**Kick-off: tracked robotic pool cleaner**

Owners of private in-ground pools want the floor, coves and walls scrubbed and filtered overnight without steering anything. We will build a basic corded, tracked machine for them: 20,000 a year.

**What it must do**
- Clean a 12 × 6 m pool with walls up to the waterline, about 125 m² in all, in a 3-hour timed run.
- Climb walls and cross coves and drain covers. No remote control.
- Filter at least 15 m³/h and hold 1 kg of wet debris, also after it stops. The owner empties it by hand, without tools.
- Travel drive rated 2.5 N m continuous at its output.

**What it must fit**
- At most 480 mm wide, 480 mm long and 450 mm high with any handle up; at most 10 kg dry.
- Our existing poolside transformer: 24 V DC, 180 W at most, with the main switch.
- Our 18 m floating cable, 10 mm thick. It ends in an angled, locking two-pole plug for a round M17 inlet, and its pull must not reach the plug.

**What it must survive**
- IP68 at 3 m depth, in chlorinated or salted water up to 30 °C; sun at the poolside; winter storage at -20 °C.
- Being lifted out full of water: 200 N on whatever the owner holds, 120 N on whatever closes the debris space.
- No opening in use may let a 5.6 mm child's finger probe reach a moving impeller.

**Cost**
Factory cost at most 170 dollars, without transformer and cable. Motors and watertight shaft passages are the dear items in this trade, so justify each one.

**Our means**
We make pool and garden equipment. We have moulding, sheet-metal, machining, tube, welding and assembly lines and our own toolroom. Regular suppliers cover castings, extrusions, rubber, textiles, foam, wire goods, electronics, motors and surface treatment.

---

**Staying on a wall**

A machine that climbs can't rely on its weight, so I let the pump press it on. One propeller in the roof draws water in through the bottom and throws it out at the top. Its pitch is about 50 mm, so at 3,000 rpm the ideal speed is 2.5 m/s. Through the 60 mm throat less the 13 mm hub, that is 24 m³/h. With about a quarter lost to slip I expect 18. The jet then pushes with 1000 × 0.005 × 1.86 = 9 N.

The weight in water must stay well below that. Two closed-cell foam floats of about 0.56 L under the roof leave roughly 0.25 kg, or 2.5 N. On a wall the grip then needs a friction of 2.5/9 = 0.28, which wet rubber should give with an empty bag. The debris's weight in water must still be added. The floats sit high, so the machine sinks upright.

A horizontal pump with a bent duct would make the body lower, but the bend costs flow and I have height to spare. So the pump stands upright. It can't stand in the middle: its screen would run about 14 mm into the drive motor's housing, so I move it 20 mm sideways.

**One drive motor and no steering**

The obvious way to cover a pool is a motor for each track. That adds a gear motor, a driver and a second sealed shaft, which the cost target asks me to avoid. I use one drive motor that reverses on a timer, and let the handle steer. Its tube is sealed PVC pipe, 48.3 mm across and 385 long, and displaces 0.7 L. At the waterline it floats up, and when it is set diagonally it makes the machine creep sideways. Each end slides in a slot and can be locked at either end of it by sprung wires. One side locked gives about 11 degrees, both at opposite ends about 22.

The scrubbing brushes are also the driving wheels. Each is 305 mm long and 90 across, with rubber pins and paddles. From the drive shaft to each brush is 168 mm. A gear train over that distance would need idlers that catch grit, and a chain would wear in unfiltered water. I take two toothed belts, 5 mm pitch and 9 wide, from one 25-tooth pulley to 34 teeth on each brush. The motor's 60 rpm becomes 44 rpm, or 0.21 m/s. Its 2.5 N m becomes 3.4 N m, or 76 N at the bristles.

At that speed a 305 mm path sweeps about 230 m² an hour, so three hours pass over 125 m² more than five times. That margin is what lets me accept unguided travel.

The rubber tracks run round both brush wheels and a peak between them. On a flat floor their treads hang about 6 mm clear, so the brushes do the scrubbing and driving. On a cove or drain cover the treads bite before the lid's tabs touch, which hang 8 mm above the floor. The tracks are moulded about 1.8 % short and stretched on. The belts have no adjuster either: a fixed roller on the back of each leaves about 30 N in its cords.

Each brush core is PVC pipe with moulded ends and a 10 mm stainless axle inside. The axle reaches into the plastic stubs where they run in acetal bushes, so steel carries the bending. It has 1.3 mm of room at each end for sawing scatter and frost. The brush mat wraps round the pipe and closes with tabs, so a worn one is changed in place.

**Two shafts through the water**

Only two rotating shafts leave dry rooms, each through a twin-lip seal. A magnetic coupling would avoid the pump's seal, but it adds magnets and a second rotor.

The pump motor takes 4.6 A and gives 0.3 N m × 314 rad/s = 94 W. The remaining 16 W go through a thin drawn can of 316 stainless into the passing water. The can carries no magnetic flux, so the stator has its own 4 mm steel ring. The cap is glass-filled PBT, which forms no galvanic pair with the can.

The drive motor loses a similar 16 W: 31 W in, 2.5 × 6.3 W out. Its case is moulded ABS, which will do because it lies in the shade of the shell. A gap pad joins motor and case, and the two pass about 0.4 W/K to the water, so the motor runs some 40 K above the water.

**Shell, lid and bag**

At 20,000 a year moulds pay for themselves. The two shell halves, side plates and handle arms are ASA, which stands the sun. The halves are cemented at a flange. This saves screws and a gasket, at the price of working through the bottom mouth afterwards.

A filter cartridge would be stiffer, but a felt bag is cheaper and can be rinsed. It stands in two humps either side of the pump and holds about 4.7 L. Flaps over the two intake ports fall shut when the pump stops and keep the dirt in.

The lid is ribbed PP, held by two acetal tabs that the owner bends back by hand. Each carries 60 N of the 120 N. They reach 3.2 mm under the lid, and I estimate that the load bends them back by 0.8.

On the handle, 200 N in mid-span gives 200 × 385/4 = 19 N m and under 4 MPa in the pipe. The pivots matter more: 100 N a side acts about 32 mm out from the nut, at the middle of the arm's bore. So each M5 screw is drawn up on a stainless sleeve, and gussets back the ribs of the nut's channel.

**Wiring and building it**

A rubber-lined clip on the roof takes the cable's pull, with slack behind it to the connector. Inside, plugged leads join roof, drive case and pump. The wires in the drive case have loops, so they are plugged in before it shuts.

Pump and drive unit are built and leak-tested first, with each shaft seal pressed in after its bearing and shaft. The drive unit goes into the open lower shell, and pump, floats and screen into the upper. Then the shells are cemented and the leads plugged in through the mouth. Rollers, brushes, belts and side plates follow, then tracks, handle, bag and lid.

**Against the brief**

- Size: met, 428 wide over the wheel ends, 410 long over the bristles, 397 high with the handle up, against 480, 480 and 450.
- Mass: met, 8.6 kg by estimate of the 10 allowed.
- Flow of 15 m³/h: to be tested; 18 expected, before losses in felt and cable, yet to be worked out.
- Cleaning in 3 hours without steering, climbing and obstacles: to be tested. The swept area suffices, but nothing senses a wall or guarantees an even pattern, so the reversal times need working out.
- Debris: room for 1 kg is met with 4.7 L, and so is emptying without tools. Holding it after a stop is to be tested.
- Drive: the motor is rated at 2.5 N m, but the belts miss it. That pulls 126 N at the pulley, 63 on each belt, and 30 N of tension keeps the slack side taut only up to 60. Their rollers must press deeper before a test for jumping teeth.
- Supply: met, 5.9 A or 142 W in normal running. The controller stops a jammed pump after one second. That is too late for the 180 W, so the current limits must keep it. At 6 A for the pump and 2.7 A for the drive motor they would add up to 8.7 A, over the transformer's 7.5. I set them to 5.5 and 1.8 A, together 7.3 A × 24 V = 175 W. The tolerance of both limits must be shown to fit in the 0.2 A left. Both stay above the rated 4.6 and 1.3 A; whether the machine still climbs on 1.8 A is to be tested.
- Cable: plug and clip fit it; the pull is to be tested.
- Lifting, 200 and 120 N: to be tested, above all the lid tabs, pivot screws and handle brackets. A grip near one end puts nearly 200 N on one pivot, or 6.4 N m; screw, sleeve and ribs must first be calculated for that.
- IP68 at 3 m: to be tested. The pump has no oil chamber or second seal behind the first. If it leaks, the cap must take one.
- Finger probe: met; the outlet's slots are at most 5.2 mm wide at the grille's foot, the bag bars the intake, and the 7 mm vents lie about 100 mm beside the propeller.
- Pool water, sun and frost: to be tested.
- Cost: not costed; the parts list must be priced before release. One drive motor, no wall or tilt sensors and only two shaft seals serve it.

One more weak spot: I still have to try whether the drive unit comes out through the mouth of a cemented shell. If not, the flange needs screws after all.

design.py (build123d, millimetres) builds the pieces and their assembly, and ends with product, the parts list, where each made piece names the folder of its shop programs. Part 1 of 3:

FILE: design.py
"""Tracked robotic pool cleaner. x runs along the brushes, y along travel, z up; the drive side is -x."""
import math

from build123d import *


# ---- Moulding and screws
DRAFT = 0.6  # bores, pins and ribs
WALL_DRAFT = 1.0  # outer walls
SHUT_OFF = 5  # steps in a parting, where the mould's halves shut on each other
WALL = 2.5  # plates, arms and brackets
ROOT, SHELL_ROOT = 1.2, 1.5  # radii of the inside corners between such walls, and between those of shell and drive case
PILOT, CLEAR, BOSS = 2.7, 3.9, 8  # pilot, clearance and boss of a 3.5 thread-forming screw
HEAD_ROOM = 7.4  # counterbore of its head
CUP_D, CUP_FLOOR = 12.4, 3  # a cup that goes over such a boss, and so locates its piece

# ---- Axes
AXLE_Y, AXLE_Z = 160, 45  # both brushes
PEAK_Z = 96  # drive pulley and large roller
PUMP_X = 20  # propeller
PIVOT_Y, PIVOT_Z, HANDLE_LEAN = 4, 215, 5

# ---- Shell
SHELL_WALL, SHELL_CORNER = 3, 8
FLANGE_X, FLANGE_Y, FLANGE_Z, SKIRT = 154, 147, 134.5, 1.5
GATE_RELIEF = (12, 0.5)  # width and depth
EAVE_X, EAVE_Y = 149, 135.5  # upper walls at the flange
ROOF_X, ROOF_Y, ROOF_Z = 144, 92, 248.5
EAVE_Z, CEILING_Z = FLANGE_Z + SHELL_WALL, ROOF_Z - SHELL_WALL
SIDE_X, LOWER_FLANGE = 148.5, 2.8  # side walls of the lower shell, and its flange's thickness
KNEE_Y, KNEE_Z = 98, 60  # where the lower walls stop leaning
MOUTH_Y, MOUTH_Z = 97.3, 20  # open bottom
VENT_D, VENT_Z, VENT_SINK = 7, 147.5, (11, 1.2)  # holes that let trapped air out, in a shallow recess
BLEED_D, BLEED, CORNER_BLEED = 1.5, (19, 157), (128, 128)  # pin holes beside them and under the flange's corners: y, z
SOCKET_AT, SOCKET_D, SOCKET_FLAT = (-45, 18), 17, 7.8  # supply connector in the roof; a flat keeps each connector from turning
CLIP_BOSSES, CLIP_Z = [(-48, -52), (-18, -74)], 224.25  # P-clips under the roof
P_CLIP_T, P_CLIP_REACH = 1.2, 11
# Two floats under the roof leave about 0.25 kg of weight in water and put the lift above the weight, so that it sinks upright
FLOAT_X, FLOAT_SIZE, FLOAT_SCREW_Y, FLOAT_WEB, FLOAT_WASHER_T = 104.5, (68, 174, 45), 62, 14, 1.2
FLOAT_LEAN, FLOAT_RECESS = 20, (17, 104, 3.5)  # its ends follow the shell's walls, and it clears the drive case's flange either way round
ANCHOR_X, ANCHOR_D, ANCHOR_NUT, ANCHOR_BOSS = -FLOAT_X, 5, 8, (14, 5)  # screw of the floating cable's clip, and its nut's pocket under the roof
ANCHOR_BORE, ANCHOR_W, ANCHOR_T, ANCHOR_LINER, ANCHOR_REACH = 10, 12, 0.8, 1.5, 13  # rubber-lined P-clip 10 x 12

# ---- Brush rollers
BRUSH_L, BRUSH_R, MAT_WALL, MAT_STRETCH = 305, 45, 2.85, 1.6
SEAM_TABS, SEAM_PITCH, SEAM_NECK, SEAM_HEAD, SEAM_L, SEAM_GAP = 10, 30, 10, 20, 8, 1  # T-shaped tabs that close the mat; neck and head are each SEAM_L long
TUBE_D, TUBE_WALL = 60.3, 5.5  # 2 inch schedule 80 pipe
TUBE_SEAT_D, TUBE_SEAT_L, TUBE_CHAMFER = 49.8, 15, ROOT  # such pipe has a bore of 47.8 to 49.4, so its ends are bored
BRUSH_ROWS, PIN_D, PIN_PITCH, PADDLE_T = 20, 2.6, 9.5, 2
MAT_HOLES, MAT_HOLE_PITCH, STUD_D = (10, 5.5), 22.5, 8
PADDLES = {2: [(-97, -67), (-12, 18), (80, 108)], 4: [(-143, -113), (-58, -26), (28, 60), (103, 133)],
           6: [(-110, -80), (-20, 10), (62, 92)], 8: [(-120, -100), (-66, -48), (-2, 16), (59, 77), (115, 133)],
           9: [(-143, -125), (-100, -70), (-44, -14), (26, 56), (80, 112)]}  # by row of each half turn: from x, to x
AXLE_D, AXLE_L, AXLE_END_ROOM = 10, 393, 1.3  # the room at each end takes the scatter of the sawn lengths, and what the tube shrinks in frost
WHEEL_X = BRUSH_L / 2
WHEEL_FLANGE_R, WHEEL_LAND_R, WHEEL_GROOVE_R, RING_SEAT_R = 37.5, 28.25, 23.8, 22
SPIGOT_L, LANE_FROM, LANE_W, GROOVE_W, WHEEL_W = 14, 5, 9.5, 5, 33.5  # measured from the tube's end
STUB_D, STUB_L, CLIP_AT = 14, 61.5, 49.5
CLIP_GROOVE_D, CLIP_D, CLIP_T = 10, 20, 1.2  # E-clip DIN 6799 10
PEG_D, PEG_R = 4, 14  # pegs that clock the wheel ring

# ---- Belts HTD 5M and tracks
BELT_PITCH, BELT_W, BELT_TEETH, BELT_BACK, BELT_LAND = 5, 9, 98, 1.17, 0.57
BELT_TOOTH = [(0.6, 2), (1.4, 1.15), (1.6, 0)]  # half a tooth: along the belt, depth
PULLEY_TEETH, WHEEL_TEETH = 25, 34
GAP_R, GAP_DEPTH, GAP_TIP_R = 1.62, 2.18, 0.45  # groove of an HTD 5M pulley
PULLEY_R, WHEEL_R = (n * BELT_PITCH / (2 * math.pi) for n in (PULLEY_TEETH, WHEEL_TEETH))
TRACK_X = WHEEL_X + LANE_FROM + LANE_W + GROOVE_W / 2
LANE_OFFSET = (GROOVE_W + LANE_W) / 2
TRACK_W, TRACK_BAND, TRACK_TEETH, TRACK_PEAK_R = 28, 4, 36, 21.1
# A track is 815 long inside and is stretched 1.8 % onto its way of 829, which gives about 19 N. It is drawn at this free length,
#   so it lies inside its wheels by TRACK_SHORT all round and by TRACK_SHORT_Y more at both ends
TRACK_SHORT, TRACK_SHORT_Y = 1.3, 1.6
TREAD_H, TREAD_TIP, TREAD_ROOT, TREAD_PAD, TREAD_PAD_H = 11, 4.6, 7.6, 10, 5.7  # height, and half widths
GUIDE_H, GUIDE_R, GUIDE_W = 3.5, 4.5, 4
ROLLER_R, ROLLER_NECK_R, ROLLER_L, ROLLER_STEP, ROLLER_PIN_D = 10.2, 6.6, 25, 10, 8.6
TRACK_ROLLER_AT = (51, 27.4)
BELT_ROLLER_AT = (63, 66.6)  # the belt's way is 491.8: 0.9 takes up the bushes' play, and 0.9 stretches its cords to about 30 N
PULLEY_SEAT_D, PULLEY_FLAT, PULLEY_WALL = 11, 3.5, 3  # its seat on the output shaft, 7 across the flats
PULLEY_HUB, WASHER_R, WASHER_T = 17, 20.8, 2  # PULLEY_HUB: half the length over both washers
GATE_R, GATE_RIB = 10.5, (2.6, 12.5)  # the large roller is gated on the end of a rib (thickness, reach), clear of track and thrust faces

# ---- Side plates
PLATE_X, PLATE_RIM, PLATE_END_R, PLATE_PEAK_R, PLATE_FOOT_Z = 195, 8, 27, 18, 24
RIB_H, BAR_W, RIB_W, RIB_TOP_Z = 4, 6, 3, 81
SKIDS, SKID_X, SKID_Z = [(-117, -63), (-39, 39), (63, 117)], 183, 18.5
POST_AT, POST_X, POST_LAP = (28.5, 97), 155.5, 3.5  # upper plate screws, the end of the shell's bosses, and how far a post goes over one
PIN_END_X = TRACK_X + ROLLER_L / 2 + 0.3
PIN_SOCKET, PIN_PEG = 8, (3.8, 4)  # the belt rollers' pins go so far into the side plate; its pegs go into the other two
PIN_SLOT = 0.8  # all four holes are so much longer than wide: they carry the pins' upright load, and leave the mouldings their scatter in length
CHASSIS_SCREW_AT = (66, 46)  # plate bracket to shell
FOOT_X, FOOT_Y, FOOT_H, TONGUE_W = 156.5, 76, 12, 14  # lower plate screws, from below through a tongue into the plate bracket
BUSH_D, BUSH_HEAD_D, BUSH_HEAD_H = 19, 24, 8
BUSH_FLAT, END_PLAY = 8.7, 0.5  # a flat keeps the bush from turning
BACK_RIBS_Z, BACK_RIB_L = (36, 54), 256
TOP_BUSH_D, TOP_BUSH_HEAD_D, TOP_PIN_D, TOP_PIN_END = 11, 20, 6, 199
TOP_SEAT_L, TOP_BARB, IDLE_PIN_X, IDLE_PIN_D = 6.4, 0.35, 147.2, 8
SHOULDER_X = PLATE_X - PLATE_RIM - 0.4  # where output shaft and roller pin step down into the top bush

# ---- Handle
ARM_X, ARM_L, ARM_RIM, ARM_TOP_R, ARM_FOOT_R, ARM_FOOT = 195, 153, 11, 29, 15.5, 4
ARM_SOCKET, GUSSET_L = 34, 70
ARM_BOSS_D, ARM_BOSS_H, ARM_NOSE = 24, 15, 17.6  # the boss stops short of the bracket, so that the full diagonal needs no bending of the arms
GRIP_D, GRIP_WALL, GRIP_L = 48.3, 3.7, 2 * (ARM_X - WALL)  # 1.5 inch schedule 40 pipe
BRACKET_X = 162
BRACKET_OUTLINE = [(68, 237), (77, 215), (64, 178), (31, 178), (21, 204.5)]  # one half: y, z
BRACKET_SCREWS, BRACKET_BOSS_X = [(46.5, 229.5), (46.5, 185.5)], 155
SLOT_Y, SLOT_H = 69, 6.7
CHANNEL_RIB, CHANNEL_GUSSETS, CHANNEL_GUSSET_L = 3, (0, 16, 32, 46.5, 63), 13.5  # the nut's channel
BRACKET_ROOT = 1  # inside corners, clear of lock springs and collars
LOCK_BOSS = (10, 1.2)  # round seat under each foot
NUT_D, NUT_H, NUT_SPOT_D, NUT_SEAT, PIVOT_D, PIVOT_L = 10, 12, 6.5, 3.7, 5, 45  # barrel nut M5 with a spot face for the sleeve
NUT_X = BRACKET_X - WALL - NUT_D / 2 - 0.2
SLEEVE_D, SLEEVE_WALL, HEAD_X = 6.35, 0.5, ARM_X + 0.5  # 1/4 inch tube that the pivot screw is drawn up on
SLEEVE_L = HEAD_X - NUT_X - NUT_SEAT
LOCK_X, LOCK_Y, LOCK_WIRE, LOCK_R, LOCK_TURN = 156.2, 55, 2.5, 9, 20
LOCK_TIP_Z, LOCK_BEND_Z, LOCK_TRAVEL = 220, 168, 12
LOCK_SPRING_D, LOCK_SPRING_WIRE, LOCK_SPRING_L, LOCK_SPRING_FREE = 4.6, 0.4, 23.5, 29
BRACKET_FOOT_Z = BRACKET_OUTLINE[2][1]
LOCK_SEAT_Z = BRACKET_FOOT_Z + WALL - 0.3

# ---- Outlet and pump
OUTLET_D, OUTLET_H, OUTLET_WALL, OUTLET_VANES, GRILLE_H = 68, 35, 2, 8, 14
GRILLE_RINGS, GRILLE_T = (13, 19.7, 26.4), 1.7  # no slot passes a child's finger of 5.6
DUCT_BORE, DUCT_H, MOUNT_R, MOUNT_D = 60, 17, 39, 88
ROOF_HOLE_D = DUCT_BORE + 2 * OUTLET_WALL + 1.4  # chamfered from below, for the duct's root
PROPELLER_D, PROPELLER_HUB_D, PROPELLER_H, BLADES = 58.5, 13, 16, 3
BLADE_SECTIONS, BLADE_RISE = [(5, 3.6, 3), (30, 19, 1.6)], 5  # radius, half chord, thickness
CAP_Z, CAP_T, CAP_SPIGOT, CAP_POST_D = 211, 3.5, 10, 9.6
CAP_PILOT, CAP_BOSS, POST_PILOT = 2.3, (7, 5.5), (3.4, 16)  # for thread-forming screws 2.9 and 4.2
KEY_W, KEY_H, KEY_R = 5, 4, 32  # the cap's key enters a notch of the stator, and so clocks the magnets to the brushes
HOLDER_D, HOLDER_T, HOLDER_SCREW_R = 58, 3, 21
BRUSH_LOOP_AT, BRUSH_LOOP_R, BRUSH_LOOP_DROP = (10, -19.4), 5.5, 5.6  # each brush wire lies in a loop between cap and brush holder
FLUX_RING_T, MAGNET_GAP = 4, 22  # the stator's ring carries all of the flux, as the can is not magnetic; the gap between its two magnets
STATOR_AT, STATOR_L, ARMATURE_AT, ARMATURE_L = 2.5, 85, 2.5, 84  # from the can's floor; the stator stands on its corner
CAN_D, CAN_T, CAN_H, CAN_POCKET = 66, 1.2, 98, 10.7
BEARING_D, BEARING_W, SEAL_D, SEAL_W, SHAFT_D = 22, 7, 19, 7, 8  # bearing 608, shaft seal 8 x 19 x 7
BEARING_SEAT_D, POCKET_D, POCKET_DRAWN_D = BEARING_D - 0.01, BEARING_D + 0.01, BEARING_D - 0.3  # N7 in the cap; H7 in the can, drawn small and ground
SHIM_T, WAVE_D, WAVE_BORE, WAVE_T, WAVE_H = 2, 21.6, 17.8, 0.3, 1.2  # under the lower bearing
CAP_BEARING_W, CAP_LIP_D, CAP_LIP_T = 6, 16.6, 2  # bearing 6900 from below and the seal from above, each against the lip between them
CAP_TOP = CAP_LIP_T + SEAL_W + 0.5
O_RING, O_GROOVE_W, O_GROOVE_H, CAN_RING_AT = 2, 2.7, 1.6, -6.5
ROTOR_SEAT_D, ROTOR_COLLAR_D, PROPELLER_SEAT_D, PROPELLER_FLAT = 10, 12, 6, 2.5
LOWER_BEARING_Z, PROPELLER_Z = 105.5, 245
LEAD_D, LEAD_Z, GLAND_Y, GLAND_D, GLAND_H = 6, 9, 43, 12, 21  # the lead enters through a gland M12 x 1.5
GLAND_CORE, GLAND_TAP, WELL_Y, WELL_SIZE, WELL_WALL = 10.5, 9, 23.5, (11.6, 8), 2.7  # behind it, its cores lie in a bed of epoxy
SCREEN_R, SCREEN_WALL, SCREEN_TOP_Z, SCREEN_H, SCREEN_BAND, SCREEN_SLOTS, SCREEN_EAR_R = 46, 2, 236.5, 139, 5, 18, 53
SCREEN_NOTCH = (21, 27)  # for the gland
SCREEN_DRAFT, SCREEN_SLOT = 3, (15, 9.4)  # the slots are formed where cavity and core shut on each other, so the wall leans
PUMP_SHAFT_STEPS = [(d, z - LOWER_BEARING_Z) for d, z in (  # diameter, and the height at which it ends
    (SHAFT_D, LOWER_BEARING_Z + BEARING_W), (ROTOR_SEAT_D, CAP_Z - CAN_H + ARMATURE_AT + ARMATURE_L), (ROTOR_COLLAR_D, CAP_Z - CAP_BEARING_W), (ROTOR_SEAT_D, CAP_Z),
    (SHAFT_D, PROPELLER_Z), (PROPELLER_SEAT_D, PROPELLER_Z + PROPELLER_H - 0.3))]
SHAFT_CHAMFER, SEAL_LEAD_IN, SHAFT_TAP = 0.4, 1.5, (3, 9, 12)  # thread, its depth, the drill's depth
CAP_POST_TOP = CEILING_Z - WALL - CAP_Z

# ---- Drive unit, measured from the cover's inner face on the shaft's axis
COVER_X, COVER_T, CASE_WALL = 135, 4, 3
CASE_HALF, CASE_LOW, CASE_HIGH, CASE_CORNER, CASE_DEPTH, CASE_RIM = 38, -19, 94, 10, 48, 12.5
BARREL_R, BARREL_DEPTH, GEARBOX_UP = 23.9, 104, 10
PAD_AT, PAD_L, PAD_T, PAD_SEAM = 51, 46, 3, 6  # a gap pad, squeezed between motor and barrel, leads 0.4 W/K to the water
GEARBOX_D, GEARBOX_L, MOTOR_D, MOTOR_L, MOTOR_SCREW_R = 48, 26, 42, 54, 19
MOTOR_SHAFT_D, MOTOR_FLAT, MOTOR_BOSS_D, SET_SCREW_D, SET_SCREW_L = 8, 3, 14, 5, 6
MOTOR_PLATE_AT, MOTOR_PLATE_T, MOTOR_PLATE_SIZE = 16, 2, (72, 42)
MOTOR_PLATE_SCREWS = [(s * 30, y) for s in (-1, 1) for y in (-1, 21)]
CASE_SCREWS = [(s * 46, y) for s in (-1, 1) for y in (-10, 37.5, 85)] + [(0, CASE_LOW - 8), (0, CASE_HIGH + 8)]
UNIT_SCREWS = [(s * x, y) for s in (-1, 1) for x, y in ((26, -15), (19, 20))]
SEAL_BOSS_D, SEAL_BOSS_H, COUPLING_D, COUPLING_L = 28, 13, 18, 12
OUTPUT_D, OUTPUT_LAND_D, OUTPUT_COLLAR_D = 12, 11.95, 14.5  # the seal's land passes freely through the bearing
OUTPUT_SEAL_D, OUTPUT_SEAL_AT, OUTPUT_BEARING_D, OUTPUT_BEARING_W = 22, -5.7, 21, 5  # shaft seal 12 x 22 x 7, bearing 6801
OUTPUT_SEAT_D = OUTPUT_BEARING_D - 0.04
BOARD_AT, BOARD_UP, BOARD_SIZE, BOARD_T, BOARD_CORNER = 9, 64, (70, 52), 1.6, 6
BOARD_SCREWS = [(s * 29, t * 20.5) for s in (-1, 1) for t in (-1, 1)]
BOARD_PLUGS = {"supply": (18, 8), "pump": (-18, 8), "drive": (0, -20)}
PLUG_AT, INLET_AT, PLUG_H, PLUG_L = (-20, 76), (20, 76), 25, 24  # the angled plugs of pump and supply; a socket spanner has room round their connectors' nuts
CASE_RING = 2.8  # from the case's inside to the middle of its O-ring
COUPLING_X = COVER_X - MOTOR_PLATE_AT - MOTOR_PLATE_T + 3.5  # the output shaft's inner end
OUTPUT_FLAT_FROM, COUPLING_BORE, SET_SCREW_AT = TRACK_X - PULLEY_HUB - 0.3 - COUPLING_X, 10, 5
OUTPUT_STEPS = [(COUPLING_D, COUPLING_L), (OUTPUT_COLLAR_D, COVER_X - COUPLING_X), (OUTPUT_D, COVER_X + OUTPUT_BEARING_W - COUPLING_X),
                (OUTPUT_LAND_D, OUTPUT_FLAT_FROM - SEAL_LEAD_IN), (PULLEY_SEAT_D, SHOULDER_X - COUPLING_X), (TOP_PIN_D, TOP_PIN_END - COUPLING_X)]

# ---- Lid and bag
BAG_X, BAG_Y, LID_RIM_H, LID_WALL, LIP, LIP_T = 140.5, 91, 12, 2, 2.1, 1.5
PORT_Y, PORT_SIZE, PORT_H = 68, (170, 20), 13
FLAP_T, FLAP_PIN_D, FLAP_HINGE_Y, FLAP_HINGE_H, FLAP_LUG_X, FLAP_OPEN = 1.5, 3.5, 82.5, 14.75, 88, 60
FLAP_EAR, LUG_REACH = 6.7, 3.8  # from the hinge: the flap's ear meets the lug when it is fully open
DRAIN_XS, DRAIN_Y, DRAIN_SIZE = (-75, -25, 25, 75), 92, (40, 3)  # slots that let the clean water out when it is lifted
DRAIN_FLAP_SIZE, DRAIN_FLAP_Y, DRAIN_STUD_Y, DRAIN_STUD_D = (200, 17, 1), 88.5, 83.5, 3
LID_RIBS, LID_RIB_H = (-35, 0, 35), 18
TAB_W, TAB_T, TAB_SCREW_AT, TAB_TAIL = 32, 2.5, (9, 56), 9
TAB_BARB, TAB_RAMPS = 3.2, 4  # how far it reaches under the lid: the water in a lifted shell bends it back by 0.8
CATCH_Z, TAB_TOP_Z = MOUTH_Z - WALL - 0.1, TAB_SCREW_AT[1] + 7
BAG_T, HUMP_Y, HUMP_Z, VALLEY_Z, VALLEY_R = 1, 72, 176, 62, 10
HUMP_R = BAG_Y - HUMP_Y
BAG_WIRE_D, BAG_WIRE_X, BAG_WIRE_R = 4, 120, 15
BAG_WIRE_H = HUMP_Z + HUMP_R - BAG_WIRE_D / 2 - MOUTH_Z - 0.05
HEM_T, HEM_H, HEM_SQUEEZE = 2.5, 8, 0.3  # the elastic, 760 long when free, is drawn stretched on the lid's rim
HEM_Z = MOUTH_Z + LID_RIM_H - LIP_T - HEM_H
RIM_X, RIM_Y, RIM_CORNER = BAG_X - HEM_T + HEM_SQUEEZE, BAG_Y - HEM_T + HEM_SQUEEZE, 4
BAG_CORNER, BAG_SEAM = RIM_CORNER + HEM_T - HEM_SQUEEZE, 8  # each end turns round the hem's corner and laps over the panel
PANEL_X = BAG_X - BAG_CORNER - 2 * BAG_T
KEEPER_H, KEEPER_PITCH = 16, (30, 36)  # ribs in the shell's mouth that keep the hem under the lid's lip

STAND = (Align.CENTER, Align.CENTER, Align.MIN)
BOTH = (-1, 1)


def slope(degrees):
    return math.tan(math.radians(degrees))


def polar(r, degrees, x=0, y=0):
    return x + r * math.cos(math.radians(degrees)), y + r * math.sin(math.radians(degrees))


def pair(x, y):
    return [(-x, y), (x, y)]


def up(z):
    return Plane.XY.offset(z)


def down(z):
    return Plane((0, 0, z), x_dir=(-1, 0, 0), z_dir=(0, 0, -1))


def side(s, x, y=0, z=0):
    """A place on side s (-1 or 1) whose own z points outward and whose own y points up."""
    return Location(Plane((s * x, y, z), x_dir=(0, s, 0), z_dir=(s, 0, 0)))


def post(d, z0, z1, draft=DRAFT):
    """A round feature that is d across at z0 and narrows toward z1; a negative draft widens it."""
    h, plane = abs(z1 - z0), up(z0) if z1 > z0 else down(z0)
    return Solid.make_cone(d / 2, d / 2 - h * slope(draft), h, plane) if draft else Solid.make_cylinder(d / 2, h, plane)


def rod(d, z0, z1):
    return post(d, z0, z1, 0)


def pilot(z0, z1):
    """The cored hole of a thread-forming screw, from its mouth at z0."""
    return post(PILOT + 0.2, z0, z1, 0.7)


def profile(*points):
    """A half section through the z axis, from (radius, z) points; a third size rounds that corner."""
    section = Face(Wire.make_polygon([(r, 0, z) for r, z, *_ in points]))
    for r, z, corner in (p for p in points if len(p) == 3):
        section = section.fillet_2d(corner, [section.vertices().sort_by_distance((r, 0, z))[0]])
    return section


def pin_slot(d, z0, z1, draft):
    """Like a post, but longer by PIN_SLOT along x."""
    with BuildPart() as slot:
        with BuildSketch(up(z0) if z1 > z0 else down(z0)):
            SlotOverall(d + PIN_SLOT, d)
        extrude(amount=abs(z1 - z0), taper=draft)
    return slot.part


def rooted_side(r, depth, draft):
    """Points for a profile: one side of what hangs under a plate's wall, with its rounded root; it starts inside that wall."""
    foot = r + math.copysign(1.5 * ROOT, r)
    return [(foot, 0.5 - WALL), (foot, -WALL), (r, -WALL, ROOT), (r - math.copysign((depth - WALL) * slope(draft), r), -depth)]


def rooted_post(d, depth, draft=DRAFT):
    """A post under a plate whose face is z = 0."""
    return Solid.revolve(profile((0, 0.5 - WALL), *rooted_side(d / 2, depth, draft), (0, -depth)), 360, Axis.Z)


def edges_at(part, z, x, y):
    """The part's edges that lie at height z, within x and y of its middle."""
    return part.edges().filter_by(lambda e: all(abs(p.Z - z) < 0.01 and abs(p.X) < x and abs(p.Y) < y for p in (e @ 0, e @ 0.5, e @ 1)))


def flatted(d, *flats):
    """A circle with a flat at each given y."""
    with BuildSketch() as section:
        Circle(d / 2)
        with Locations(*[(0, y + math.copysign(d / 2, y)) for y in flats]):
            Rectangle(d, d, mode=Mode.SUBTRACT)
    return section.sketch


def cup():
    """Stands on a side wall and goes over one of its bosses: the body, and the holes for boss and screw."""
    floor = POST_X - SIDE_X
    return post(CUP_D, 0, floor + CUP_FLOOR), [post(BOSS + 0.15, 0, floor), rod(CLEAR, floor, floor + CUP_FLOOR)]


def socket_hole(z0, z1):
    """The hole of a panel connector, with its flat; it narrows from z1 down to z0."""
    with BuildPart() as hole:
        extrude(up(z1) * flatted(SOCKET_D + 0.3, -SOCKET_FLAT - 0.15), z1 - z0, dir=(0, 0, -1), taper=WALL_DRAFT)
    return hole.part


def upright(x, z):
    """On a piece that stands on a side wall: a place whose own z points up from the floor."""
    return Location((x, 0, z), (-90, 0, 0))


def hopper(levels, corner):
    """A solid through rectangles (z, half x, half y), with rounded corners."""
    with BuildPart() as body:
        for z, x, y in levels:
            with BuildSketch(up(z)):
                Rectangle(2 * x, 2 * y)
        loft(ruled=True)
        fillet([e for e in body.edges() if abs(e.start_point().Z - e.end_point().Z) > 1], corner)
    return body.part


def band(wheels):
    """The way of a band round wheels (x, y, r), anticlockwise; r < 0 presses on its back. For each wheel: normal coming on, turn, and the run that follows."""
    runs = []
    for (x0, y0, r0), (x1, y1, r1) in zip(wheels, wheels[1:] + wheels[:1]):
        d = math.hypot(x1 - x0, y1 - y0)
        runs.append((math.degrees(math.atan2(y1 - y0, x1 - x0) - math.acos((r0 - r1) / d)), math.sqrt(d * d - (r0 - r1) ** 2)))
    return [(x, y, r, on, (off - on) % 360 if r > 0 else -((on - off) % 360), run) for (x, y, r), (on, _), (off, run) in zip(wheels, runs[-1:] + runs, runs)]


def band_length(wheels):
    return sum(r * math.radians(turn) + run for _, _, r, _, turn, run in band(wheels))


def band_at(wheels, s, h=0):
    """The point s along the band and h outside it, and the direction of its normal."""
    s %= band_length(wheels)
    for x, y, r, on, turn, run in band(wheels):
        arc = r * math.radians(turn)
        if s <= arc + run + 1e-9:
            normal = on + turn * min(s / arc, 1)
            return polar(max(s - arc, 0), normal + 90, *polar(r + h, normal, x, y)), normal
        s -= arc + run


def band_face(wheels, h=0):
    """All that the band encloses, grown by h."""
    arcs = [[polar(r + h, on + turn * f, x, y) for f in (0, 0.5, 1)] for x, y, r, on, turn, _ in band(wheels)]
    return Face(Wire([e for a, b in zip(arcs, arcs[1:] + arcs[:1]) for e in (Edge.make_three_point_arc(*a), Edge.make_line(a[2], b[0]))]))


def upper_wall_x(z):
    return EAVE_X + (ROOF_X - EAVE_X) * (z - EAVE_Z) / (ROOF_Z - EAVE_Z)


def lower_inside_x(z):
    return SIDE_X - 2.6 - (FLANGE_Z - z) * slope(0.52)


BELT_WAY = [(0, PEAK_Z, PULLEY_R), (*BELT_ROLLER_AT, -ROLLER_R - BELT_BACK - 0.05), (AXLE_Y, AXLE_Z, WHEEL_R)]
TRACK_WAY = [(0, PEAK_Z, TRACK_PEAK_R - TRACK_SHORT), *[(t * (AXLE_Y - TRACK_SHORT_Y), AXLE_Z, WHEEL_LAND_R - TRACK_SHORT) for t in BOTH]]
BELT_STEP = band_length(BELT_WAY) / BELT_TEETH
BELT_FIRST = PULLEY_R * math.radians((90 - band(BELT_WAY)[0][3]) % 360)  # a tooth lies on top of the pulley
WHEEL_PHASE = min((band_at(BELT_WAY, BELT_FIRST + k * BELT_STEP) for k in range(BELT_TEETH)), key=lambda p: -p[0][0])[1]
SCREEN_EARS = [polar(SCREEN_EAR_R, a) for a in (45, 135, 225, 315)]
HOLDER_SCREWS = [polar(HOLDER_SCREW_R, a) for a in (45, 215)]  # uneven, so that it fits one way
FLOAT_SCREWS = [p for t in BOTH for p in pair(FLOAT_X, t * FLOAT_SCREW_Y)]
MOUNT_HOLES = [polar(MOUNT_R, a) for a in (45, 135, 225, 315)]
CAN_SCREWS = [polar(MOUNT_R, a) for a in (25, 115, 205, 295)]
MOTOR_SCREWS = [polar(MOTOR_SCREW_R, a, 0, GEARBOX_UP) for a in (45, 135, 225, 315)]
BRACKET_HOLES = [p for at in BRACKET_SCREWS for p in pair(*at)]
PIN_END_D = ROLLER_PIN_D - 2 * (ROLLER_L + 0.6) * slope(0.52)
FOOT_Z = PLATE_FOOT_Z + WALL / 2  # the middle of a tongue
TONGUE_T = WALL - 2 * (PLATE_X - PLATE_RIM - FOOT_X) * slope(DRAFT)  # at its screw
LOCK_STOP_Z = BRACKET_FOOT_Z + (upper_wall_x(BRACKET_FOOT_Z) + 2 - ROOF_X) * slope(WALL_DRAFT)


# ======== Shell

def upper_room():
    lean = (EAVE_Y - ROOF_Y) / (ROOF_Z - EAVE_Z)
    levels = [(z, upper_wall_x(z) - SHELL_WALL, EAVE_Y - lean * (z - EAVE_Z) - SHELL_WALL * math.hypot(1, lean)) for z in (FLANGE_Z, CEILING_Z)]
    with BuildPart() as room:
        add(hopper(levels, SHELL_CORNER - SHELL_WALL))
        fillet(room.edges().group_by(Axis.Z)[-1], SHELL_ROOT)
    return room.part


def make_upper_shell():
    with BuildPart() as shell:
        add(hopper([(EAVE_Z, EAVE_X, EAVE_Y), (ROOF_Z, ROOF_X, ROOF_Y)], SHELL_CORNER))
        fillet(shell.edges().group_by(Axis.Z)[-1], 4)
        with BuildSketch(up(FLANGE_Z - SHELL_WALL)):  # flange, whose skirt takes the lower shell
            RectangleRounded(2 * FLANGE_X, 2 * FLANGE_Y, 4)
        extrude(amount=2 * SHELL_WALL, taper=WALL_DRAFT)
        with BuildSketch(up(FLANGE_Z - SHELL_WALL)):
            RectangleRounded(2 * (FLANGE_X - SKIRT), 2 * (FLANGE_Y - SKIRT), 2.5)
        extrude(amount=SHELL_WALL, taper=WALL_DRAFT, mode=Mode.SUBTRACT)
        with BuildSketch(up(FLANGE_Z - SHELL_WALL)):  # a relief in the skirt, for what is left of the lower shell's gate
            with Locations((0, SKIRT - FLANGE_Y)):
                RectangleRounded(GATE_RELIEF[0], 2 * GATE_RELIEF[1], 0.4)
        extrude(amount=SHELL_WALL, taper=WALL_DRAFT, mode=Mode.SUBTRACT)
        for s in BOTH:  # bosses of the handle bracket and a rail behind its nut
            with Locations(side(s, 0)):
                with Locations(*BRACKET_HOLES):
                    add(post(BOSS, ROOF_X - 1, BRACKET_BOSS_X))
                with Locations((0, PIVOT_Z, ROOF_X)):
                    Box(2 * SLOT_Y - 4, WALL, NUT_X - NUT_D / 2 - 0.2 - ROOF_X, align=STAND)
        add(upper_room(), mode=Mode.SUBTRACT)
        for s in BOTH:
            with Locations(side(s, 0)):
                with Locations(*BRACKET_HOLES):
                    add(pilot(BRACKET_BOSS_X, ROOF_X - 4), mode=Mode.SUBTRACT)
                with Locations((0, VENT_Z)):
                    add([post(VENT_D, EAVE_X, ROOF_X - 1, WALL_DRAFT), post(VENT_SINK[0], EAVE_X, upper_wall_x(VENT_Z) - VENT_SINK[1], WALL_DRAFT)], mode=Mode.SUBTRACT)
                with Locations((s * BLEED[0], BLEED[1])):
                    add(rod(BLEED_D, ROOF_X - 1, EAVE_X), mode=Mode.SUBTRACT)
        with Locations((PUMP_X, 0)):  # the screen hangs on bosses, and water also passes over its rim
            with Locations(*SCREEN_EARS):
                add(post(BOSS - 1, CEILING_Z, SCREEN_TOP_Z))
                add(pilot(SCREEN_TOP_Z, CEILING_Z), mode=Mode.SUBTRACT)
            add([post(ROOF_HOLE_D, CEILING_Z, ROOF_Z, -WALL_DRAFT), post(ROOF_HOLE_D + 2 * ROOT, CEILING_Z, CEILING_Z + 2 * ROOT, 45)], mode=Mode.SUBTRACT)
            with Locations(*MOUNT_HOLES):
                add(rod(4.5, CEILING_Z, ROOF_Z), mode=Mode.SUBTRACT)
        with Locations(*CLIP_BOSSES):
            add(post(BOSS - 0.5, CEILING_Z, CLIP_Z))
            add(pilot(CLIP_Z, CEILING_Z), mode=Mode.SUBTRACT)
        with Locations(*FLOAT_SCREWS):
            add(post(BOSS - 0.5, CEILING_Z, CEILING_Z - FLOAT_WEB))
            add(pilot(CEILING_Z - FLOAT_WEB, CEILING_Z), mode=Mode.SUBTRACT)
        with Locations(SOCKET_AT):
            add(socket_hole(CEILING_Z, ROOF_Z), mode=Mode.SUBTRACT)
        with BuildSketch(Pos(ANCHOR_X, 0) * down(CEILING_Z).location):  # pocket of the cable clip's nut
            Circle(ANCHOR_BOSS[0] / 2)
            RegularPolygon(ANCHOR_NUT / 2 + 0.1, 6, major_radius=False, mode=Mode.SUBTRACT)
        extrude(amount=ANCHOR_BOSS[1], taper=DRAFT)
        with Locations((ANCHOR_X, 0)):
            add(rod(ANCHOR_D + 0.3, CEILING_Z, ROOF_Z), mode=Mode.SUBTRACT)
        fillet(edges_at(shell.part, EAVE_Z, EAVE_X + 1, EAVE_Y + 1), SHELL_ROOT)
    return shell.part


def lower_room():
    lean = (EAVE_Y - KNEE_Y) / (FLANGE_Z - LOWER_FLANGE - KNEE_Z)
    top = EAVE_Y + lean * LOWER_FLANGE - SHELL_WALL * math.hypot(1, lean)
    levels = [(MOUTH_Z, MOUTH_Y - SHELL_WALL), (KNEE_Z + 0.7, KNEE_Y - SHELL_WALL), (FLANGE_Z, top)]
    return hopper([(z, lower_inside_x(z), y) for z, y in levels], SHELL_CORNER - SHELL_WALL)


def make_lower_shell():
    under = FLANGE_Z - LOWER_FLANGE
    with BuildPart() as shell:
        add(hopper([(MOUTH_Z, SIDE_X, MOUTH_Y), (KNEE_Z, SIDE_X, KNEE_Y), (under, SIDE_X, EAVE_Y)], SHELL_CORNER))
        with BuildSketch(down(FLANGE_Z)):
            RectangleRounded(2 * (FLANGE_X - SKIRT - 0.2), 2 * (FLANGE_Y - SKIRT - 0.2), 2.3)
        extrude(amount=LOWER_FLANGE, taper=WALL_DRAFT)
        fillet(edges_at(shell.part, under, SIDE_X + 1, EAVE_Y + 1), SHELL_ROOT)
        add(lower_room(), mode=Mode.SUBTRACT)
        with BuildSketch(up(MOUTH_Z)):  # keeper ribs
            with GridLocations(KEEPER_PITCH[0], 0, 9, 1):
                Rectangle(1.8, 2 * MOUTH_Y - SHELL_WALL)
            with GridLocations(0, KEEPER_PITCH[1], 1, 5):
                Rectangle(2 * SIDE_X - SHELL_WALL, 1.8)
            Rectangle(2 * (BAG_X + BAG_T + 0.2), 2 * (BAG_Y + BAG_T + 0.2), mode=Mode.SUBTRACT)
        extrude(amount=KEEPER_H, taper=DRAFT)
        inside = SIDE_X - 5
        for s in BOTH:
            with Locations(side(s, 0)):
                with Locations(*pair(*POST_AT), *pair(*CHASSIS_SCREW_AT), *pair(*TAB_SCREW_AT)):  # bosses of side plate, plate bracket and lock tab
                    add(post(BOSS, SIDE_X, POST_X))
                    add(pilot(POST_X, inside), mode=Mode.SUBTRACT)
                with Locations(*pair(*CORNER_BLEED)):
                    add(rod(BLEED_D, inside - 3, SIDE_X), mode=Mode.SUBTRACT)
        with Locations(side(-1, 0, 0, PEAK_Z)):  # pilot and screws of the drive unit
            add(post(SEAL_BOSS_D + 0.3, inside, SIDE_X, -DRAFT), mode=Mode.SUBTRACT)
            with Locations(*UNIT_SCREWS):
                add(rod(CLEAR, inside, SIDE_X), mode=Mode.SUBTRACT)
        with Locations(side(1, 0, 0, PEAK_Z)):  # seat of the large roller's pin
            add(post(IDLE_PIN_D + 5, SIDE_X, TRACK_X - PULLEY_HUB - 0.3))
            add(rod(IDLE_PIN_D + 0.15, IDLE_PIN_X, TRACK_X), mode=Mode.SUBTRACT)
    return shell.part


def float_recesses():
    """They run out through the float's sides."""
    (w, _, h), (reach, length, depth) = FLOAT_SIZE, FLOAT_RECESS
    with BuildPart() as recesses:
        with BuildSketch(down(h)):
            with Locations(*pair(w / 2, 0)):
                RectangleRounded(2 * reach, length, 3)
        extrude(amount=depth, taper=SHUT_OFF)
    return recesses.part


def make_float():
    """Closed-cell foam; z runs down from the ceiling."""
    w, length, h = FLOAT_SIZE
    with BuildPart() as block:
        add(hopper([(0, w / 2, length / 2), (h, w / 2 + h * slope(WALL_DRAFT), length / 2 + h * slope(FLOAT_LEAN))], 6))
        fillet(block.edges().group_by(Axis.Z)[0], 3)
        add(float_recesses(), mode=Mode.SUBTRACT)
        with Locations((0, -FLOAT_SCREW_Y), (0, FLOAT_SCREW_Y)):
            add(post(BOSS + 0.5, 0, FLOAT_WEB, WALL_DRAFT), mode=Mode.SUBTRACT)
            add(post(17, FLOAT_WEB, FLOAT_SIZE[2], -WALL_DRAFT), mode=Mode.SUBTRACT)
        add([post(ANCHOR_BOSS[0] + 1, 0, 7, WALL_DRAFT), post(ANCHOR_D + 1, 7, FLOAT_WEB, WALL_DRAFT)], mode=Mode.SUBTRACT)  # keeps the cable clip's nut in its pocket
    return block.part


# ======== Brush rollers

def mat_edge(grow):
    """One edge of the mat with its tabs; x runs round the tube, y along it."""
    with BuildSketch() as edge:
        with Locations((grow - SEAM_L, 0)):
            Rectangle(SEAM_L + grow, BRUSH_L + 2, align=(Align.MAX, Align.CENTER))
        with GridLocations(0, SEAM_PITCH, 1, SEAM_TABS):
            with Locations((-SEAM_L / 2, 0)):
                Rectangle(SEAM_L + 2 * SEAM_GAP, SEAM_NECK + 2 * grow)
            with Locations((SEAM_L / 2, 0)):
                Rectangle(SEAM_L + 2 * grow, SEAM_HEAD + 2 * grow)
        fillet(edge.vertices().filter_by_position(Axis.Y, -BRUSH_L / 2, BRUSH_L / 2), 2)
    return edge.sketch


def make_brush():
    """A mat of pins and paddles that is wrapped round its tube and closed by tabs in slots, so that it is changed in place."""
    root = TUBE_D / 2 + MAT_WALL
    pin = post(PIN_D, root - 1, BRUSH_R, 0.8)
    stud = post(STUD_D, root - 1, root + 3, 10)
    count = int((BRUSH_L - 2 * STUD_D - PIN_D) / PIN_PITCH)
    holes = [(k - 5) * MAT_HOLE_PITCH + 3 for k in range(11)]
    added, cut = [], []
    for row in range(BRUSH_ROWS):
        kind, a = row % (BRUSH_ROWS // 2), row * 360 / BRUSH_ROWS
        if a == 180:  # the seam takes this row's place
            continue

        def radial(x):
            return Location(Plane((0, 0, -x), x_dir=(0, 0, 1), z_dir=(*polar(1, a), 0)))

        paddles = PADDLES.get(kind, [])
        spots = [(k - (count - 1) / 2) * PIN_PITCH + (PIN_PITCH / 4 if row % 2 else -PIN_PITCH / 4) for k in range(count)]
        if kind == 0:
            spots = [x + MAT_HOLE_PITCH / 2 for x in [holes[0] - MAT_HOLE_PITCH, *holes]]
            cut += [radial(x) * post(MAT_HOLES[k % 2], root + 1, root - 2 * MAT_WALL, 3) for k, x in enumerate(holes)]
        added += [radial(x) * pin for x in spots if not any(x0 - PIN_D - 1 < x < x1 + PIN_D + 1 for x0, x1 in paddles)]
        added += [radial((x0 + x1) / 2) * Solid.make_box(x1 - x0, PADDLE_T, BRUSH_R - root + 1, Plane(((x0 - x1) / 2, -PADDLE_T / 2, root - 1))) for x0, x1 in paddles]
        if row % 2 == 0:
            added += [radial(s * (BRUSH_L - STUD_D - 1) / 2) * stud for s in BOTH]
    with BuildPart() as brush:
        Cylinder(root, BRUSH_L, rotation=(0, 0, 180 / BRUSH_ROWS))
        with BuildSketch(Plane.YZ):
            add(mat_edge(SEAM_GAP / 2))
            add(mat_edge(-SEAM_GAP / 2), mode=Mode.SUBTRACT)
        extrude(amount=-BRUSH_R, mode=Mode.SUBTRACT)
        add(added)
        add(cut, mode=Mode.SUBTRACT)
        Cylinder((TUBE_D - MAT_STRETCH) / 2, BRUSH_L, rotation=(0, 0, 180 / BRUSH_ROWS), mode=Mode.SUBTRACT)
    return brush.part


def pipe(d, wall, length):
    with BuildPart() as tube:
        with BuildSketch():
            Circle(d / 2)
            Circle(d / 2 - wall, mode=Mode.SUBTRACT)
        extrude(amount=length / 2, both=True)
    return tube.part


def make_wheel_tube():
    r, end, c = TUBE_SEAT_D / 2, BRUSH_L / 2, TUBE_CHAMFER
    with BuildPart() as tube:
        add(pipe(TUBE_D, TUBE_WALL, BRUSH_L))
        for s in BOTH:
            revolve(profile(*[(x, s * z) for x, z in ((0, end), (r + c, end), (r, end - c), (r, end - TUBE_SEAT_L), (0, end - TUBE_SEAT_L))]), Axis.Z, mode=Mode.SUBTRACT)
    return tube.part


def make_axle():
    with BuildPart() as axle:
        Cylinder(AXLE_D / 2, AXLE_L)
    return axle.part


def toothed_lane(teeth, z0, z1):
    """A lane for an HTD 5M belt with a groove on its own x axis. It is drafted from z0 toward z1, and has the standard's sizes in its middle."""
    tip, half = teeth * BELT_PITCH / (2 * math.pi) - BELT_LAND, abs(z1 - z0) / 2 * slope(DRAFT)
    with BuildPart() as lane:
        for z, grow in ((z0, half), (z1, -half)):
            with BuildSketch(up(z)) as outline:
                Circle(tip + grow)
                with PolarLocations(tip - GAP_DEPTH + GAP_R, teeth):
                    Circle(GAP_R - grow, mode=Mode.SUBTRACT)
                fillet([v for v in outline.vertices() if math.hypot(v.X, v.Y) > tip - 0.1], GAP_TIP_R + grow)
        loft(ruled=True)
    return lane.part


def make_wheel_end():
    """Spigot, flange, inner belt lane and domed stub; z runs outward from the tube's end."""
    spigot, lane_end, seat, web = TUBE_SEAT_D / 2 - 0.03, LANE_FROM + LANE_W, LANE_FROM + LANE_W + GROOVE_W, WHEEL_W - WALL
    dome = STUB_D / 2 - 0.25
    axle_end, track_gap = AXLE_L / 2 - WHEEL_X + AXLE_END_ROOM, TRACK_X - TRACK_W / 2 - WHEEL_X - WALL
    with BuildPart() as end:
        revolve(profile((0, -SPIGOT_L), (spigot - 0.7, -SPIGOT_L), (spigot - 0.15, 1 - SPIGOT_L), (spigot, 0, ROOT), (WHEEL_FLANGE_R, 0), (WHEEL_FLANGE_R, WALL - 0.6),
                        (WHEEL_FLANGE_R - 0.6, WALL), (WHEEL_LAND_R, WALL, track_gap), (WHEEL_LAND_R, LANE_FROM), (WHEEL_GROOVE_R + 0.25, LANE_FROM), (WHEEL_GROOVE_R, seat),
                        (RING_SEAT_R, seat), (RING_SEAT_R - 0.2, web, 2 * ROOT), (STUB_D / 2, web, ROOT), (dome, STUB_L - dome), (0, STUB_L - dome)), Axis.Z)
        add(toothed_lane(WHEEL_TEETH, LANE_FROM, lane_end))
        with Locations((0, 0, STUB_L - dome)):
            Sphere(dome, arc_size1=0, align=(Align.CENTER, Align.CENTER, Align.MIN))
        with Locations(*pair(PEG_R, 0)):
            add(rod(PEG_D, web, WHEEL_W - 0.3))
        revolve(profile((0, -SPIGOT_L), (spigot - WALL, -SPIGOT_L), (spigot - WALL - 0.2, 1), (RING_SEAT_R - 0.2, LANE_FROM), (RING_SEAT_R - 0.4, seat - 4),
                        (RING_SEAT_R - WALL, seat - 1), (RING_SEAT_R - WALL - 0.2, web - WALL, ROOT), (AXLE_D / 2 + 0.8, web - WALL), (AXLE_D / 2 + 0.22, web - WALL + 0.6),
                        (AXLE_D / 2 + 0.03, axle_end), (2.6, axle_end), (2.45, STUB_L - 4), (0, STUB_L - 3)), Axis.Z, mode=Mode.SUBTRACT)  # core
        revolve(profile((CLIP_GROOVE_D / 2, CLIP_AT), (STUB_D, CLIP_AT), (STUB_D, CLIP_AT + CLIP_T + 0.05), (CLIP_GROOVE_D / 2, CLIP_AT + CLIP_T + 0.05)), Axis.Z, mode=Mode.SUBTRACT)
    return end.part


def make_wheel_ring():
    """Outer belt lane and the white rim under the track's edge."""
    seat, web, bore = LANE_FROM + LANE_W + GROOVE_W, WHEEL_W - WALL, STUB_D / 2 + 0.1
    with BuildPart() as ring:
        add(post(2 * WHEEL_LAND_R, seat + LANE_W, WHEEL_W))
        chamfer(ring.edges().group_by(Axis.Z)[-1], 0.5)
        add(toothed_lane(WHEEL_TEETH, seat + LANE_W, seat))
        add(post(2 * RING_SEAT_R + 0.1, seat, web, WALL_DRAFT), mode=Mode.SUBTRACT)
        fillet(edges_at(ring.part, web, RING_SEAT_R, RING_SEAT_R), ROOT)
        revolve(profile((0, web), (bore + ROOT, web), (bore, web + ROOT), (bore, WHEEL_W), (0, WHEEL_W)), Axis.Z, mode=Mode.SUBTRACT)  # chamfered for the stub's root
        with Locations(*pair(PEG_R, 0)):
            add(rod(PEG_D + 0.15, web, WHEEL_W), mode=Mode.SUBTRACT)
    return ring.part


def make_axle_bush():
    """Lies shut in between the side plate and the E-clip, which slides in over the half rim; z runs outward from the plate's face."""
    floor, bore, head = WHEEL_X + CLIP_AT - END_PLAY - PLATE_X, STUB_D / 2 + 0.1, BUSH_HEAD_D / 2
    with BuildPart() as bush:
        add(post(BUSH_HEAD_D, 0, BUSH_HEAD_H))
        add(rod(CLIP_D + 0.8, floor, BUSH_HEAD_H), mode=Mode.SUBTRACT)
        with Locations((0, 0, floor)):
            Box(BUSH_HEAD_D, head, BUSH_HEAD_H, align=(Align.CENTER, Align.MIN, Align.MIN), mode=Mode.SUBTRACT)
        extrude(down(0) * flatted(BUSH_D, BUSH_FLAT), PLATE_RIM, taper=DRAFT)
        revolve(profile((0, -PLATE_RIM), (bore + 0.4, -PLATE_RIM), (bore + 0.08, 0.4 - PLATE_RIM), (bore, -1), (bore + 0.08, floor), (0, floor)), Axis.Z, mode=Mode.SUBTRACT)
        revolve(profile((BUSH_D / 2 + 0.1, 0), (BUSH_D / 2 + 1.3, 0), (BUSH_D / 2 + 1.2, floor - 2), (BUSH_D / 2 + 0.2, floor - 2)), Axis.Z, mode=Mode.SUBTRACT)  # cored head
    return bush.part


def make_top_bush():
    """Its barb snaps behind the side plate's boss."""
    r = TOP_BUSH_D / 2 + 0.03
    with BuildPart() as bush:
        revolve(profile((0, 0), (TOP_BUSH_D / 2 + 0.1, 0), (r, -TOP_SEAT_L - 0.1), (r + TOP_BARB, -TOP_SEAT_L - 0.1), (r + TOP_BARB, -TOP_SEAT_L - 0.4), (r - 0.3, -PLATE_RIM), (0, -PLATE_RIM)), Axis.Z)
        add(rod(TOP_BUSH_HEAD_D, 0, WALL))
        fillet(bush.edges().group_by(Axis.Z)[-1], 1)
        with Locations((0, -TOP_BUSH_HEAD_D / 2), (0, TOP_BUSH_HEAD_D / 2)):  # two nibs on the rim
            add(rod(2.6, 0, 1.4))
        add(post(TOP_PIN_D + 0.2, WALL, -PLATE_RIM, -DRAFT), mode=Mode.SUBTRACT)
        with Locations((0, 0, -PLATE_RIM)):  # slit that lets the barb give
            Box(TOP_BUSH_HEAD_D, 2, PLATE_RIM - 1, align=STAND, mode=Mode.SUBTRACT)
    return bush.part

# ======== Tracks, plates and rollers

def make_track():
    step = band_length(TRACK_WAY) / TRACK_TEETH
    shoulder = TREAD_H - 2
    with BuildSketch() as tread:  # one tooth on its pad; x points outward
        with BuildLine():
            Polyline((shoulder, TREAD_TIP), (TREAD_PAD_H, TREAD_ROOT), (TREAD_PAD_H - 0.6, TREAD_PAD), (-TRACK_BAND, TREAD_PAD - 1),
                     (-TRACK_BAND, 1 - TREAD_PAD), (TREAD_PAD_H - 0.6, -TREAD_PAD), (TREAD_PAD_H, -TREAD_ROOT), (shoulder, -TREAD_TIP))
            ThreePointArc((shoulder, -TREAD_TIP), (TREAD_H, 0), (shoulder, TREAD_TIP))
        make_face()
    first = TRACK_WAY[0][2] * math.radians(band(TRACK_WAY)[0][4] / 2)  # a tooth stands on the peak
    with BuildPart() as track:
        with BuildSketch():
            add(band_face(TRACK_WAY, TRACK_BAND))
            with Locations(*[Location(*band_at(TRACK_WAY, first + k * step)) for k in range(TRACK_TEETH)]):
                add(tread.sketch)
            add(band_face(TRACK_WAY), mode=Mode.SUBTRACT)
        extrude(amount=TRACK_W / 2, both=True)
        with BuildSketch():  # half-round guide teeth
            with Locations(*[band_at(TRACK_WAY, first + k * step / 2, GUIDE_R - GUIDE_H)[0] for k in range(2 * TRACK_TEETH)]):
                Circle(GUIDE_R)
            add(band_face(TRACK_WAY, TRACK_BAND / 2), mode=Mode.INTERSECT)
        extrude(amount=GUIDE_W / 2, both=True)
    return track.part


def plate_outline(inset):
    with BuildSketch() as outline:
        add(band_face([(0, PEAK_Z, PLATE_PEAK_R), (-AXLE_Y, AXLE_Z, PLATE_END_R), (AXLE_Y, AXLE_Z, PLATE_END_R)], -inset))
        with Locations((0, PLATE_FOOT_Z + inset)):
            Rectangle(4 * AXLE_Y, AXLE_Z, align=(Align.CENTER, Align.MAX), mode=Mode.SUBTRACT)
        fillet(outline.vertices().group_by(Axis.Y)[0], 8 - inset)
    return outline.sketch


def make_side_plate():
    """z runs outward from its face, y up from the floor."""
    skid, pin_end, post_end = SKID_X - PLATE_X, PIN_END_X - PLATE_X, POST_X - PLATE_X
    with BuildPart() as plate:
        extrude(up(-PLATE_RIM) * plate_outline(0), PLATE_RIM, taper=WALL_DRAFT)
        fillet(plate.edges().group_by(Axis.Z)[-1], WALL)
        with BuildPart(mode=Mode.SUBTRACT) as hollow:
            extrude(up(-PLATE_RIM) * plate_outline(WALL), PLATE_RIM - WALL, taper=WALL_DRAFT)
            fillet(hollow.edges().group_by(Axis.Z)[-1], ROOT)
        with BuildSketch():  # raised bar between the axles, and the upright rib
            with Locations((0, AXLE_Z)):
                Rectangle(2 * AXLE_Y - BUSH_HEAD_D - 2, BAR_W)
        extrude(amount=RIB_H, taper=12)
        with BuildSketch():
            with Locations((0, AXLE_Z)):
                Rectangle(RIB_W, RIB_TOP_Z - AXLE_Z, align=(Align.CENTER, Align.MIN))
        extrude(amount=RIB_H - 0.2, taper=4)
        with BuildSketch(up(-WALL)):  # the bar is hollow from behind
            with Locations((0, AXLE_Z)):
                Rectangle(2 * AXLE_Y - BUSH_HEAD_D - 8, 2.4)
        extrude(amount=RIB_H, taper=5, mode=Mode.SUBTRACT)
        for x0, x1 in SKIDS:  # skids over the track's lower run
            with BuildSketch(down(-PLATE_RIM)):
                with Locations(((x0 + x1) / 2, PLATE_FOOT_Z + WALL / 2)):
                    Rectangle(x1 - x0, WALL)
            extrude(amount=-skid - PLATE_RIM + 1, taper=DRAFT)
            with BuildSketch(down(skid)):
                with Locations(((x0 + x1) / 2, (SKID_Z + PLATE_FOOT_Z + WALL) / 2)):
                    RectangleRounded(x1 - x0, PLATE_FOOT_Z + WALL - SKID_Z, 1)
            extrude(amount=WALL)
        with Locations(*pair(AXLE_Y, AXLE_Z)):
            add(rooted_post(BUSH_D + 5, PLATE_RIM))
        with BuildSketch(down(0)):
            with Locations(*pair(AXLE_Y, AXLE_Z)):
                add(flatted(BUSH_D + 0.2, BUSH_FLAT + 0.1))
        extrude(amount=PLATE_RIM, taper=DRAFT, mode=Mode.SUBTRACT)
        with Locations((0, PEAK_Z)):
            add(rooted_post(TOP_BUSH_D + 4.5, TOP_SEAT_L))
            add(post(TOP_BUSH_D + 0.14, 0, -PLATE_RIM), mode=Mode.SUBTRACT)
        with Locations(*pair(*POST_AT)):  # each post goes over a boss of the shell
            add(rooted_post(CUP_D + 0.4, POST_LAP - post_end))
            add([post(HEAD_ROOM, 0, post_end + CUP_FLOOR, 0.52), rod(CLEAR, post_end, post_end + CUP_FLOOR), post(BOSS + 0.1, post_end - POST_LAP, post_end)], mode=Mode.SUBTRACT)
        with BuildSketch(down(-WALL)):  # two ribs carry the plate's overhanging ends, and fins keep the track's rollers on
            with Locations(*pair(*TRACK_ROLLER_AT)):
                Rectangle(2 * ROLLER_NECK_R, 1.8)
            with Locations(*[(0, z) for z in BACK_RIBS_Z]):
                Rectangle(BACK_RIB_L, 1.8)
        extrude(amount=-pin_end - WALL, taper=DRAFT)
        with Locations(*pair(*TRACK_ROLLER_AT)):  # pegs for their pins
            add([post(PIN_PEG[0] + 0.8, -WALL, pin_end), post(PIN_PEG[0], pin_end, pin_end - PIN_PEG[1], 2)])
        with Locations(*pair(*BELT_ROLLER_AT)):  # sockets for the belt rollers' pins
            add(pin_slot(CUP_D, -WALL, pin_end, DRAFT))
            fillet(plate.edges(Select.LAST).filter_by_position(Axis.Z, -WALL - 0.01, -WALL + 0.01), ROOT)
            add([pin_slot(PIN_END_D + 0.1, pin_end, -WALL, 0.52), pin_slot(PIN_END_D + 1.2, pin_end, pin_end + 1.2, 30)], mode=Mode.SUBTRACT)
        with BuildSketch(down(-PLATE_RIM)):  # tongues for the lower screws
            with Locations(*pair(FOOT_Y, FOOT_Z)):
                Rectangle(TONGUE_W, WALL)
        extrude(amount=PLATE_X - PLATE_RIM - FOOT_X + BOSS / 2 + 1, taper=DRAFT)
        with Locations(*[upright(t * FOOT_Y, FOOT_X - PLATE_X) for t in BOTH]):
            add(rod(CLEAR, PLATE_FOOT_Z, PLATE_FOOT_Z + WALL), mode=Mode.SUBTRACT)
    return plate.part


def make_plate_bracket():
    """Carries the four roller pins between shell and side plate; z runs outward from the shell's wall."""
    (x0, y0), (x1, y1) = TRACK_ROLLER_AT, BELT_ROLLER_AT
    shoulder, end, screw = TRACK_X - ROLLER_L / 2 - 0.3 - SIDE_X, PIN_END_X - SIDE_X, FOOT_X - SIDE_X
    half = [(x1 + 9, y1 + 9), (FOOT_Y + 7, CHASSIS_SCREW_AT[1]), (FOOT_Y + 7, MOUTH_Z), (x0 - 11, MOUTH_Z), (TAB_W / 2 + 2, CHASSIS_SCREW_AT[1]), (TAB_W / 2 + 2, TAB_TOP_Z + 2)]
    seat = FOOT_Z + TONGUE_T / 2  # where a tongue bears
    body, holes = cup()
    with BuildPart() as bracket:
        with BuildSketch() as outline:
            Polygon(*[(-x, y) for x, y in half], *half[::-1], align=None)
            fillet(outline.vertices(), 3)
        extrude(amount=WALL)
        with Locations(*pair(*CHASSIS_SCREW_AT)):
            add(body)
            add(holes, mode=Mode.SUBTRACT)
        for spots, tip, bore in ((pair(x0, y0), end, pin_slot), (pair(x1, y1), end + PIN_SOCKET, post)):
            with Locations(*spots):
                add([post(ROLLER_PIN_D + 3, WALL, shoulder), post(ROLLER_PIN_D, shoulder, tip, 0.52)])
                add([post(6.4, 0, shoulder - 2), bore(PIN_PEG[0] + 0.1, tip, 0, -DRAFT)], mode=Mode.SUBTRACT)
        with BuildSketch(up(WALL)):  # bosses for the lower plate screws, cored from behind
            with Locations(*pair(FOOT_Y, seat - (screw - WALL) * slope(DRAFT))):
                Rectangle(BOSS - 0.5, FOOT_H, align=(Align.CENTER, Align.MIN))
        extrude(amount=screw - WALL + BOSS / 2 - 0.5, taper=DRAFT)
        with BuildSketch():
            with Locations(*pair(FOOT_Y, seat + FOOT_H / 2)):
                Rectangle(BOSS - 4.5, FOOT_H - 4)
        extrude(amount=screw - BOSS / 2, taper=DRAFT, mode=Mode.SUBTRACT)
        with Locations(*[upright(t * FOOT_Y, screw) for t in BOTH]):
            add(pilot(seat - 0.1, seat + FOOT_H), mode=Mode.SUBTRACT)
    return bracket.part


def make_stepped_roller():
    """Its thick end, at +z, runs in one belt lane; the neck clears the track's guide teeth."""
    end, step, bore = ROLLER_L / 2, ROLLER_L / 2 - ROLLER_STEP, ROLLER_PIN_D / 2 + 0.1
    with BuildPart() as roller:
        revolve(profile((bore + 0.14, -end), (ROLLER_NECK_R - 0.2, -end), (ROLLER_NECK_R, step), (ROLLER_R, step), (ROLLER_R - 0.1, end - 0.6), (ROLLER_R - 0.7, end),
                        (ROLLER_R - 2, end), (ROLLER_R - 2.1, step + 2), (ROLLER_NECK_R, step + 2), (ROLLER_NECK_R - 0.1, end), (bore + 0.14, end), (bore, 0)), Axis.Z)
    return roller.part


def make_large_roller():
    """Holds the idle track up at the peak."""
    rim, groove, edge = TRACK_PEAK_R - 0.05, TRACK_PEAK_R - GUIDE_H - 0.6, GROOVE_W / 2
    half = [(IDLE_PIN_D / 2 + 0.28, PULLEY_HUB), (6.4, PULLEY_HUB), (6.6, WALL / 2, ROOT), (groove - 2.4, WALL / 2, ROOT), (groove - 2.2, edge + 2.2, ROOT), (rim - 2.6, edge + 2.4, ROOT),
            (rim - 2.4, TRACK_W / 2), (rim - 0.12, TRACK_W / 2), (rim, edge + 0.1), (groove, edge, ROOT)]
    with BuildPart() as roller:
        revolve(profile((IDLE_PIN_D / 2 + 0.1, 0), *half, *[(r, -z, *corner) for r, z, *corner in half[::-1]]), Axis.Z)
        with BuildSketch():
            with Locations((0, GATE_RIB[1])):
                Rectangle(GATE_RIB[0], GATE_RIB[1] - IDLE_PIN_D / 2 - 1, align=(Align.CENTER, Align.MAX))
        extrude(amount=PULLEY_HUB, taper=DRAFT)
    return roller.part


def make_roller_pin():
    """Lies shut in between its blind seat in the shell and the top bush."""
    r, tip, c, step, end = IDLE_PIN_D / 2, TOP_PIN_D / 2, SHAFT_CHAMFER, SHOULDER_X - IDLE_PIN_X, TOP_PIN_END - IDLE_PIN_X
    with BuildPart() as pin:
        revolve(profile((0, 0), (r, 0), (r, step - c), (r - c, step), (tip, step), (tip, end - c), (tip - c, end), (0, end)), Axis.Z)
    return pin.part


def pulley_bore(wall=0):
    """The section of the output shaft's seat with its play, or of a hub round it."""
    return flatted(PULLEY_SEAT_D + 0.1 + 2 * wall, *[s * (PULLEY_FLAT + 0.05 + wall) for s in BOTH])


def make_drive_pulley():
    """Two belt lanes with the track's groove between them, on the output shaft's two flats."""
    groove, edge = TRACK_PEAK_R - GUIDE_H - 0.8, GROOVE_W / 2
    with BuildPart() as pulley:
        add(rod(2 * groove, -edge, edge))
        for s in BOTH:
            add(toothed_lane(PULLEY_TEETH, s * edge, s * (edge + LANE_W)))
            add(post(2 * (groove - 2), s * (edge + LANE_W), s * WALL / 2, WALL_DRAFT), mode=Mode.SUBTRACT)
        extrude(pulley_bore(PULLEY_WALL), edge + LANE_W, both=True, taper=DRAFT)
        fillet([e for s in BOTH for e in edges_at(pulley.part, s * WALL / 2, groove, groove)], ROOT)
        extrude(pulley_bore(), edge + LANE_W, both=True, mode=Mode.SUBTRACT)
    return pulley.part
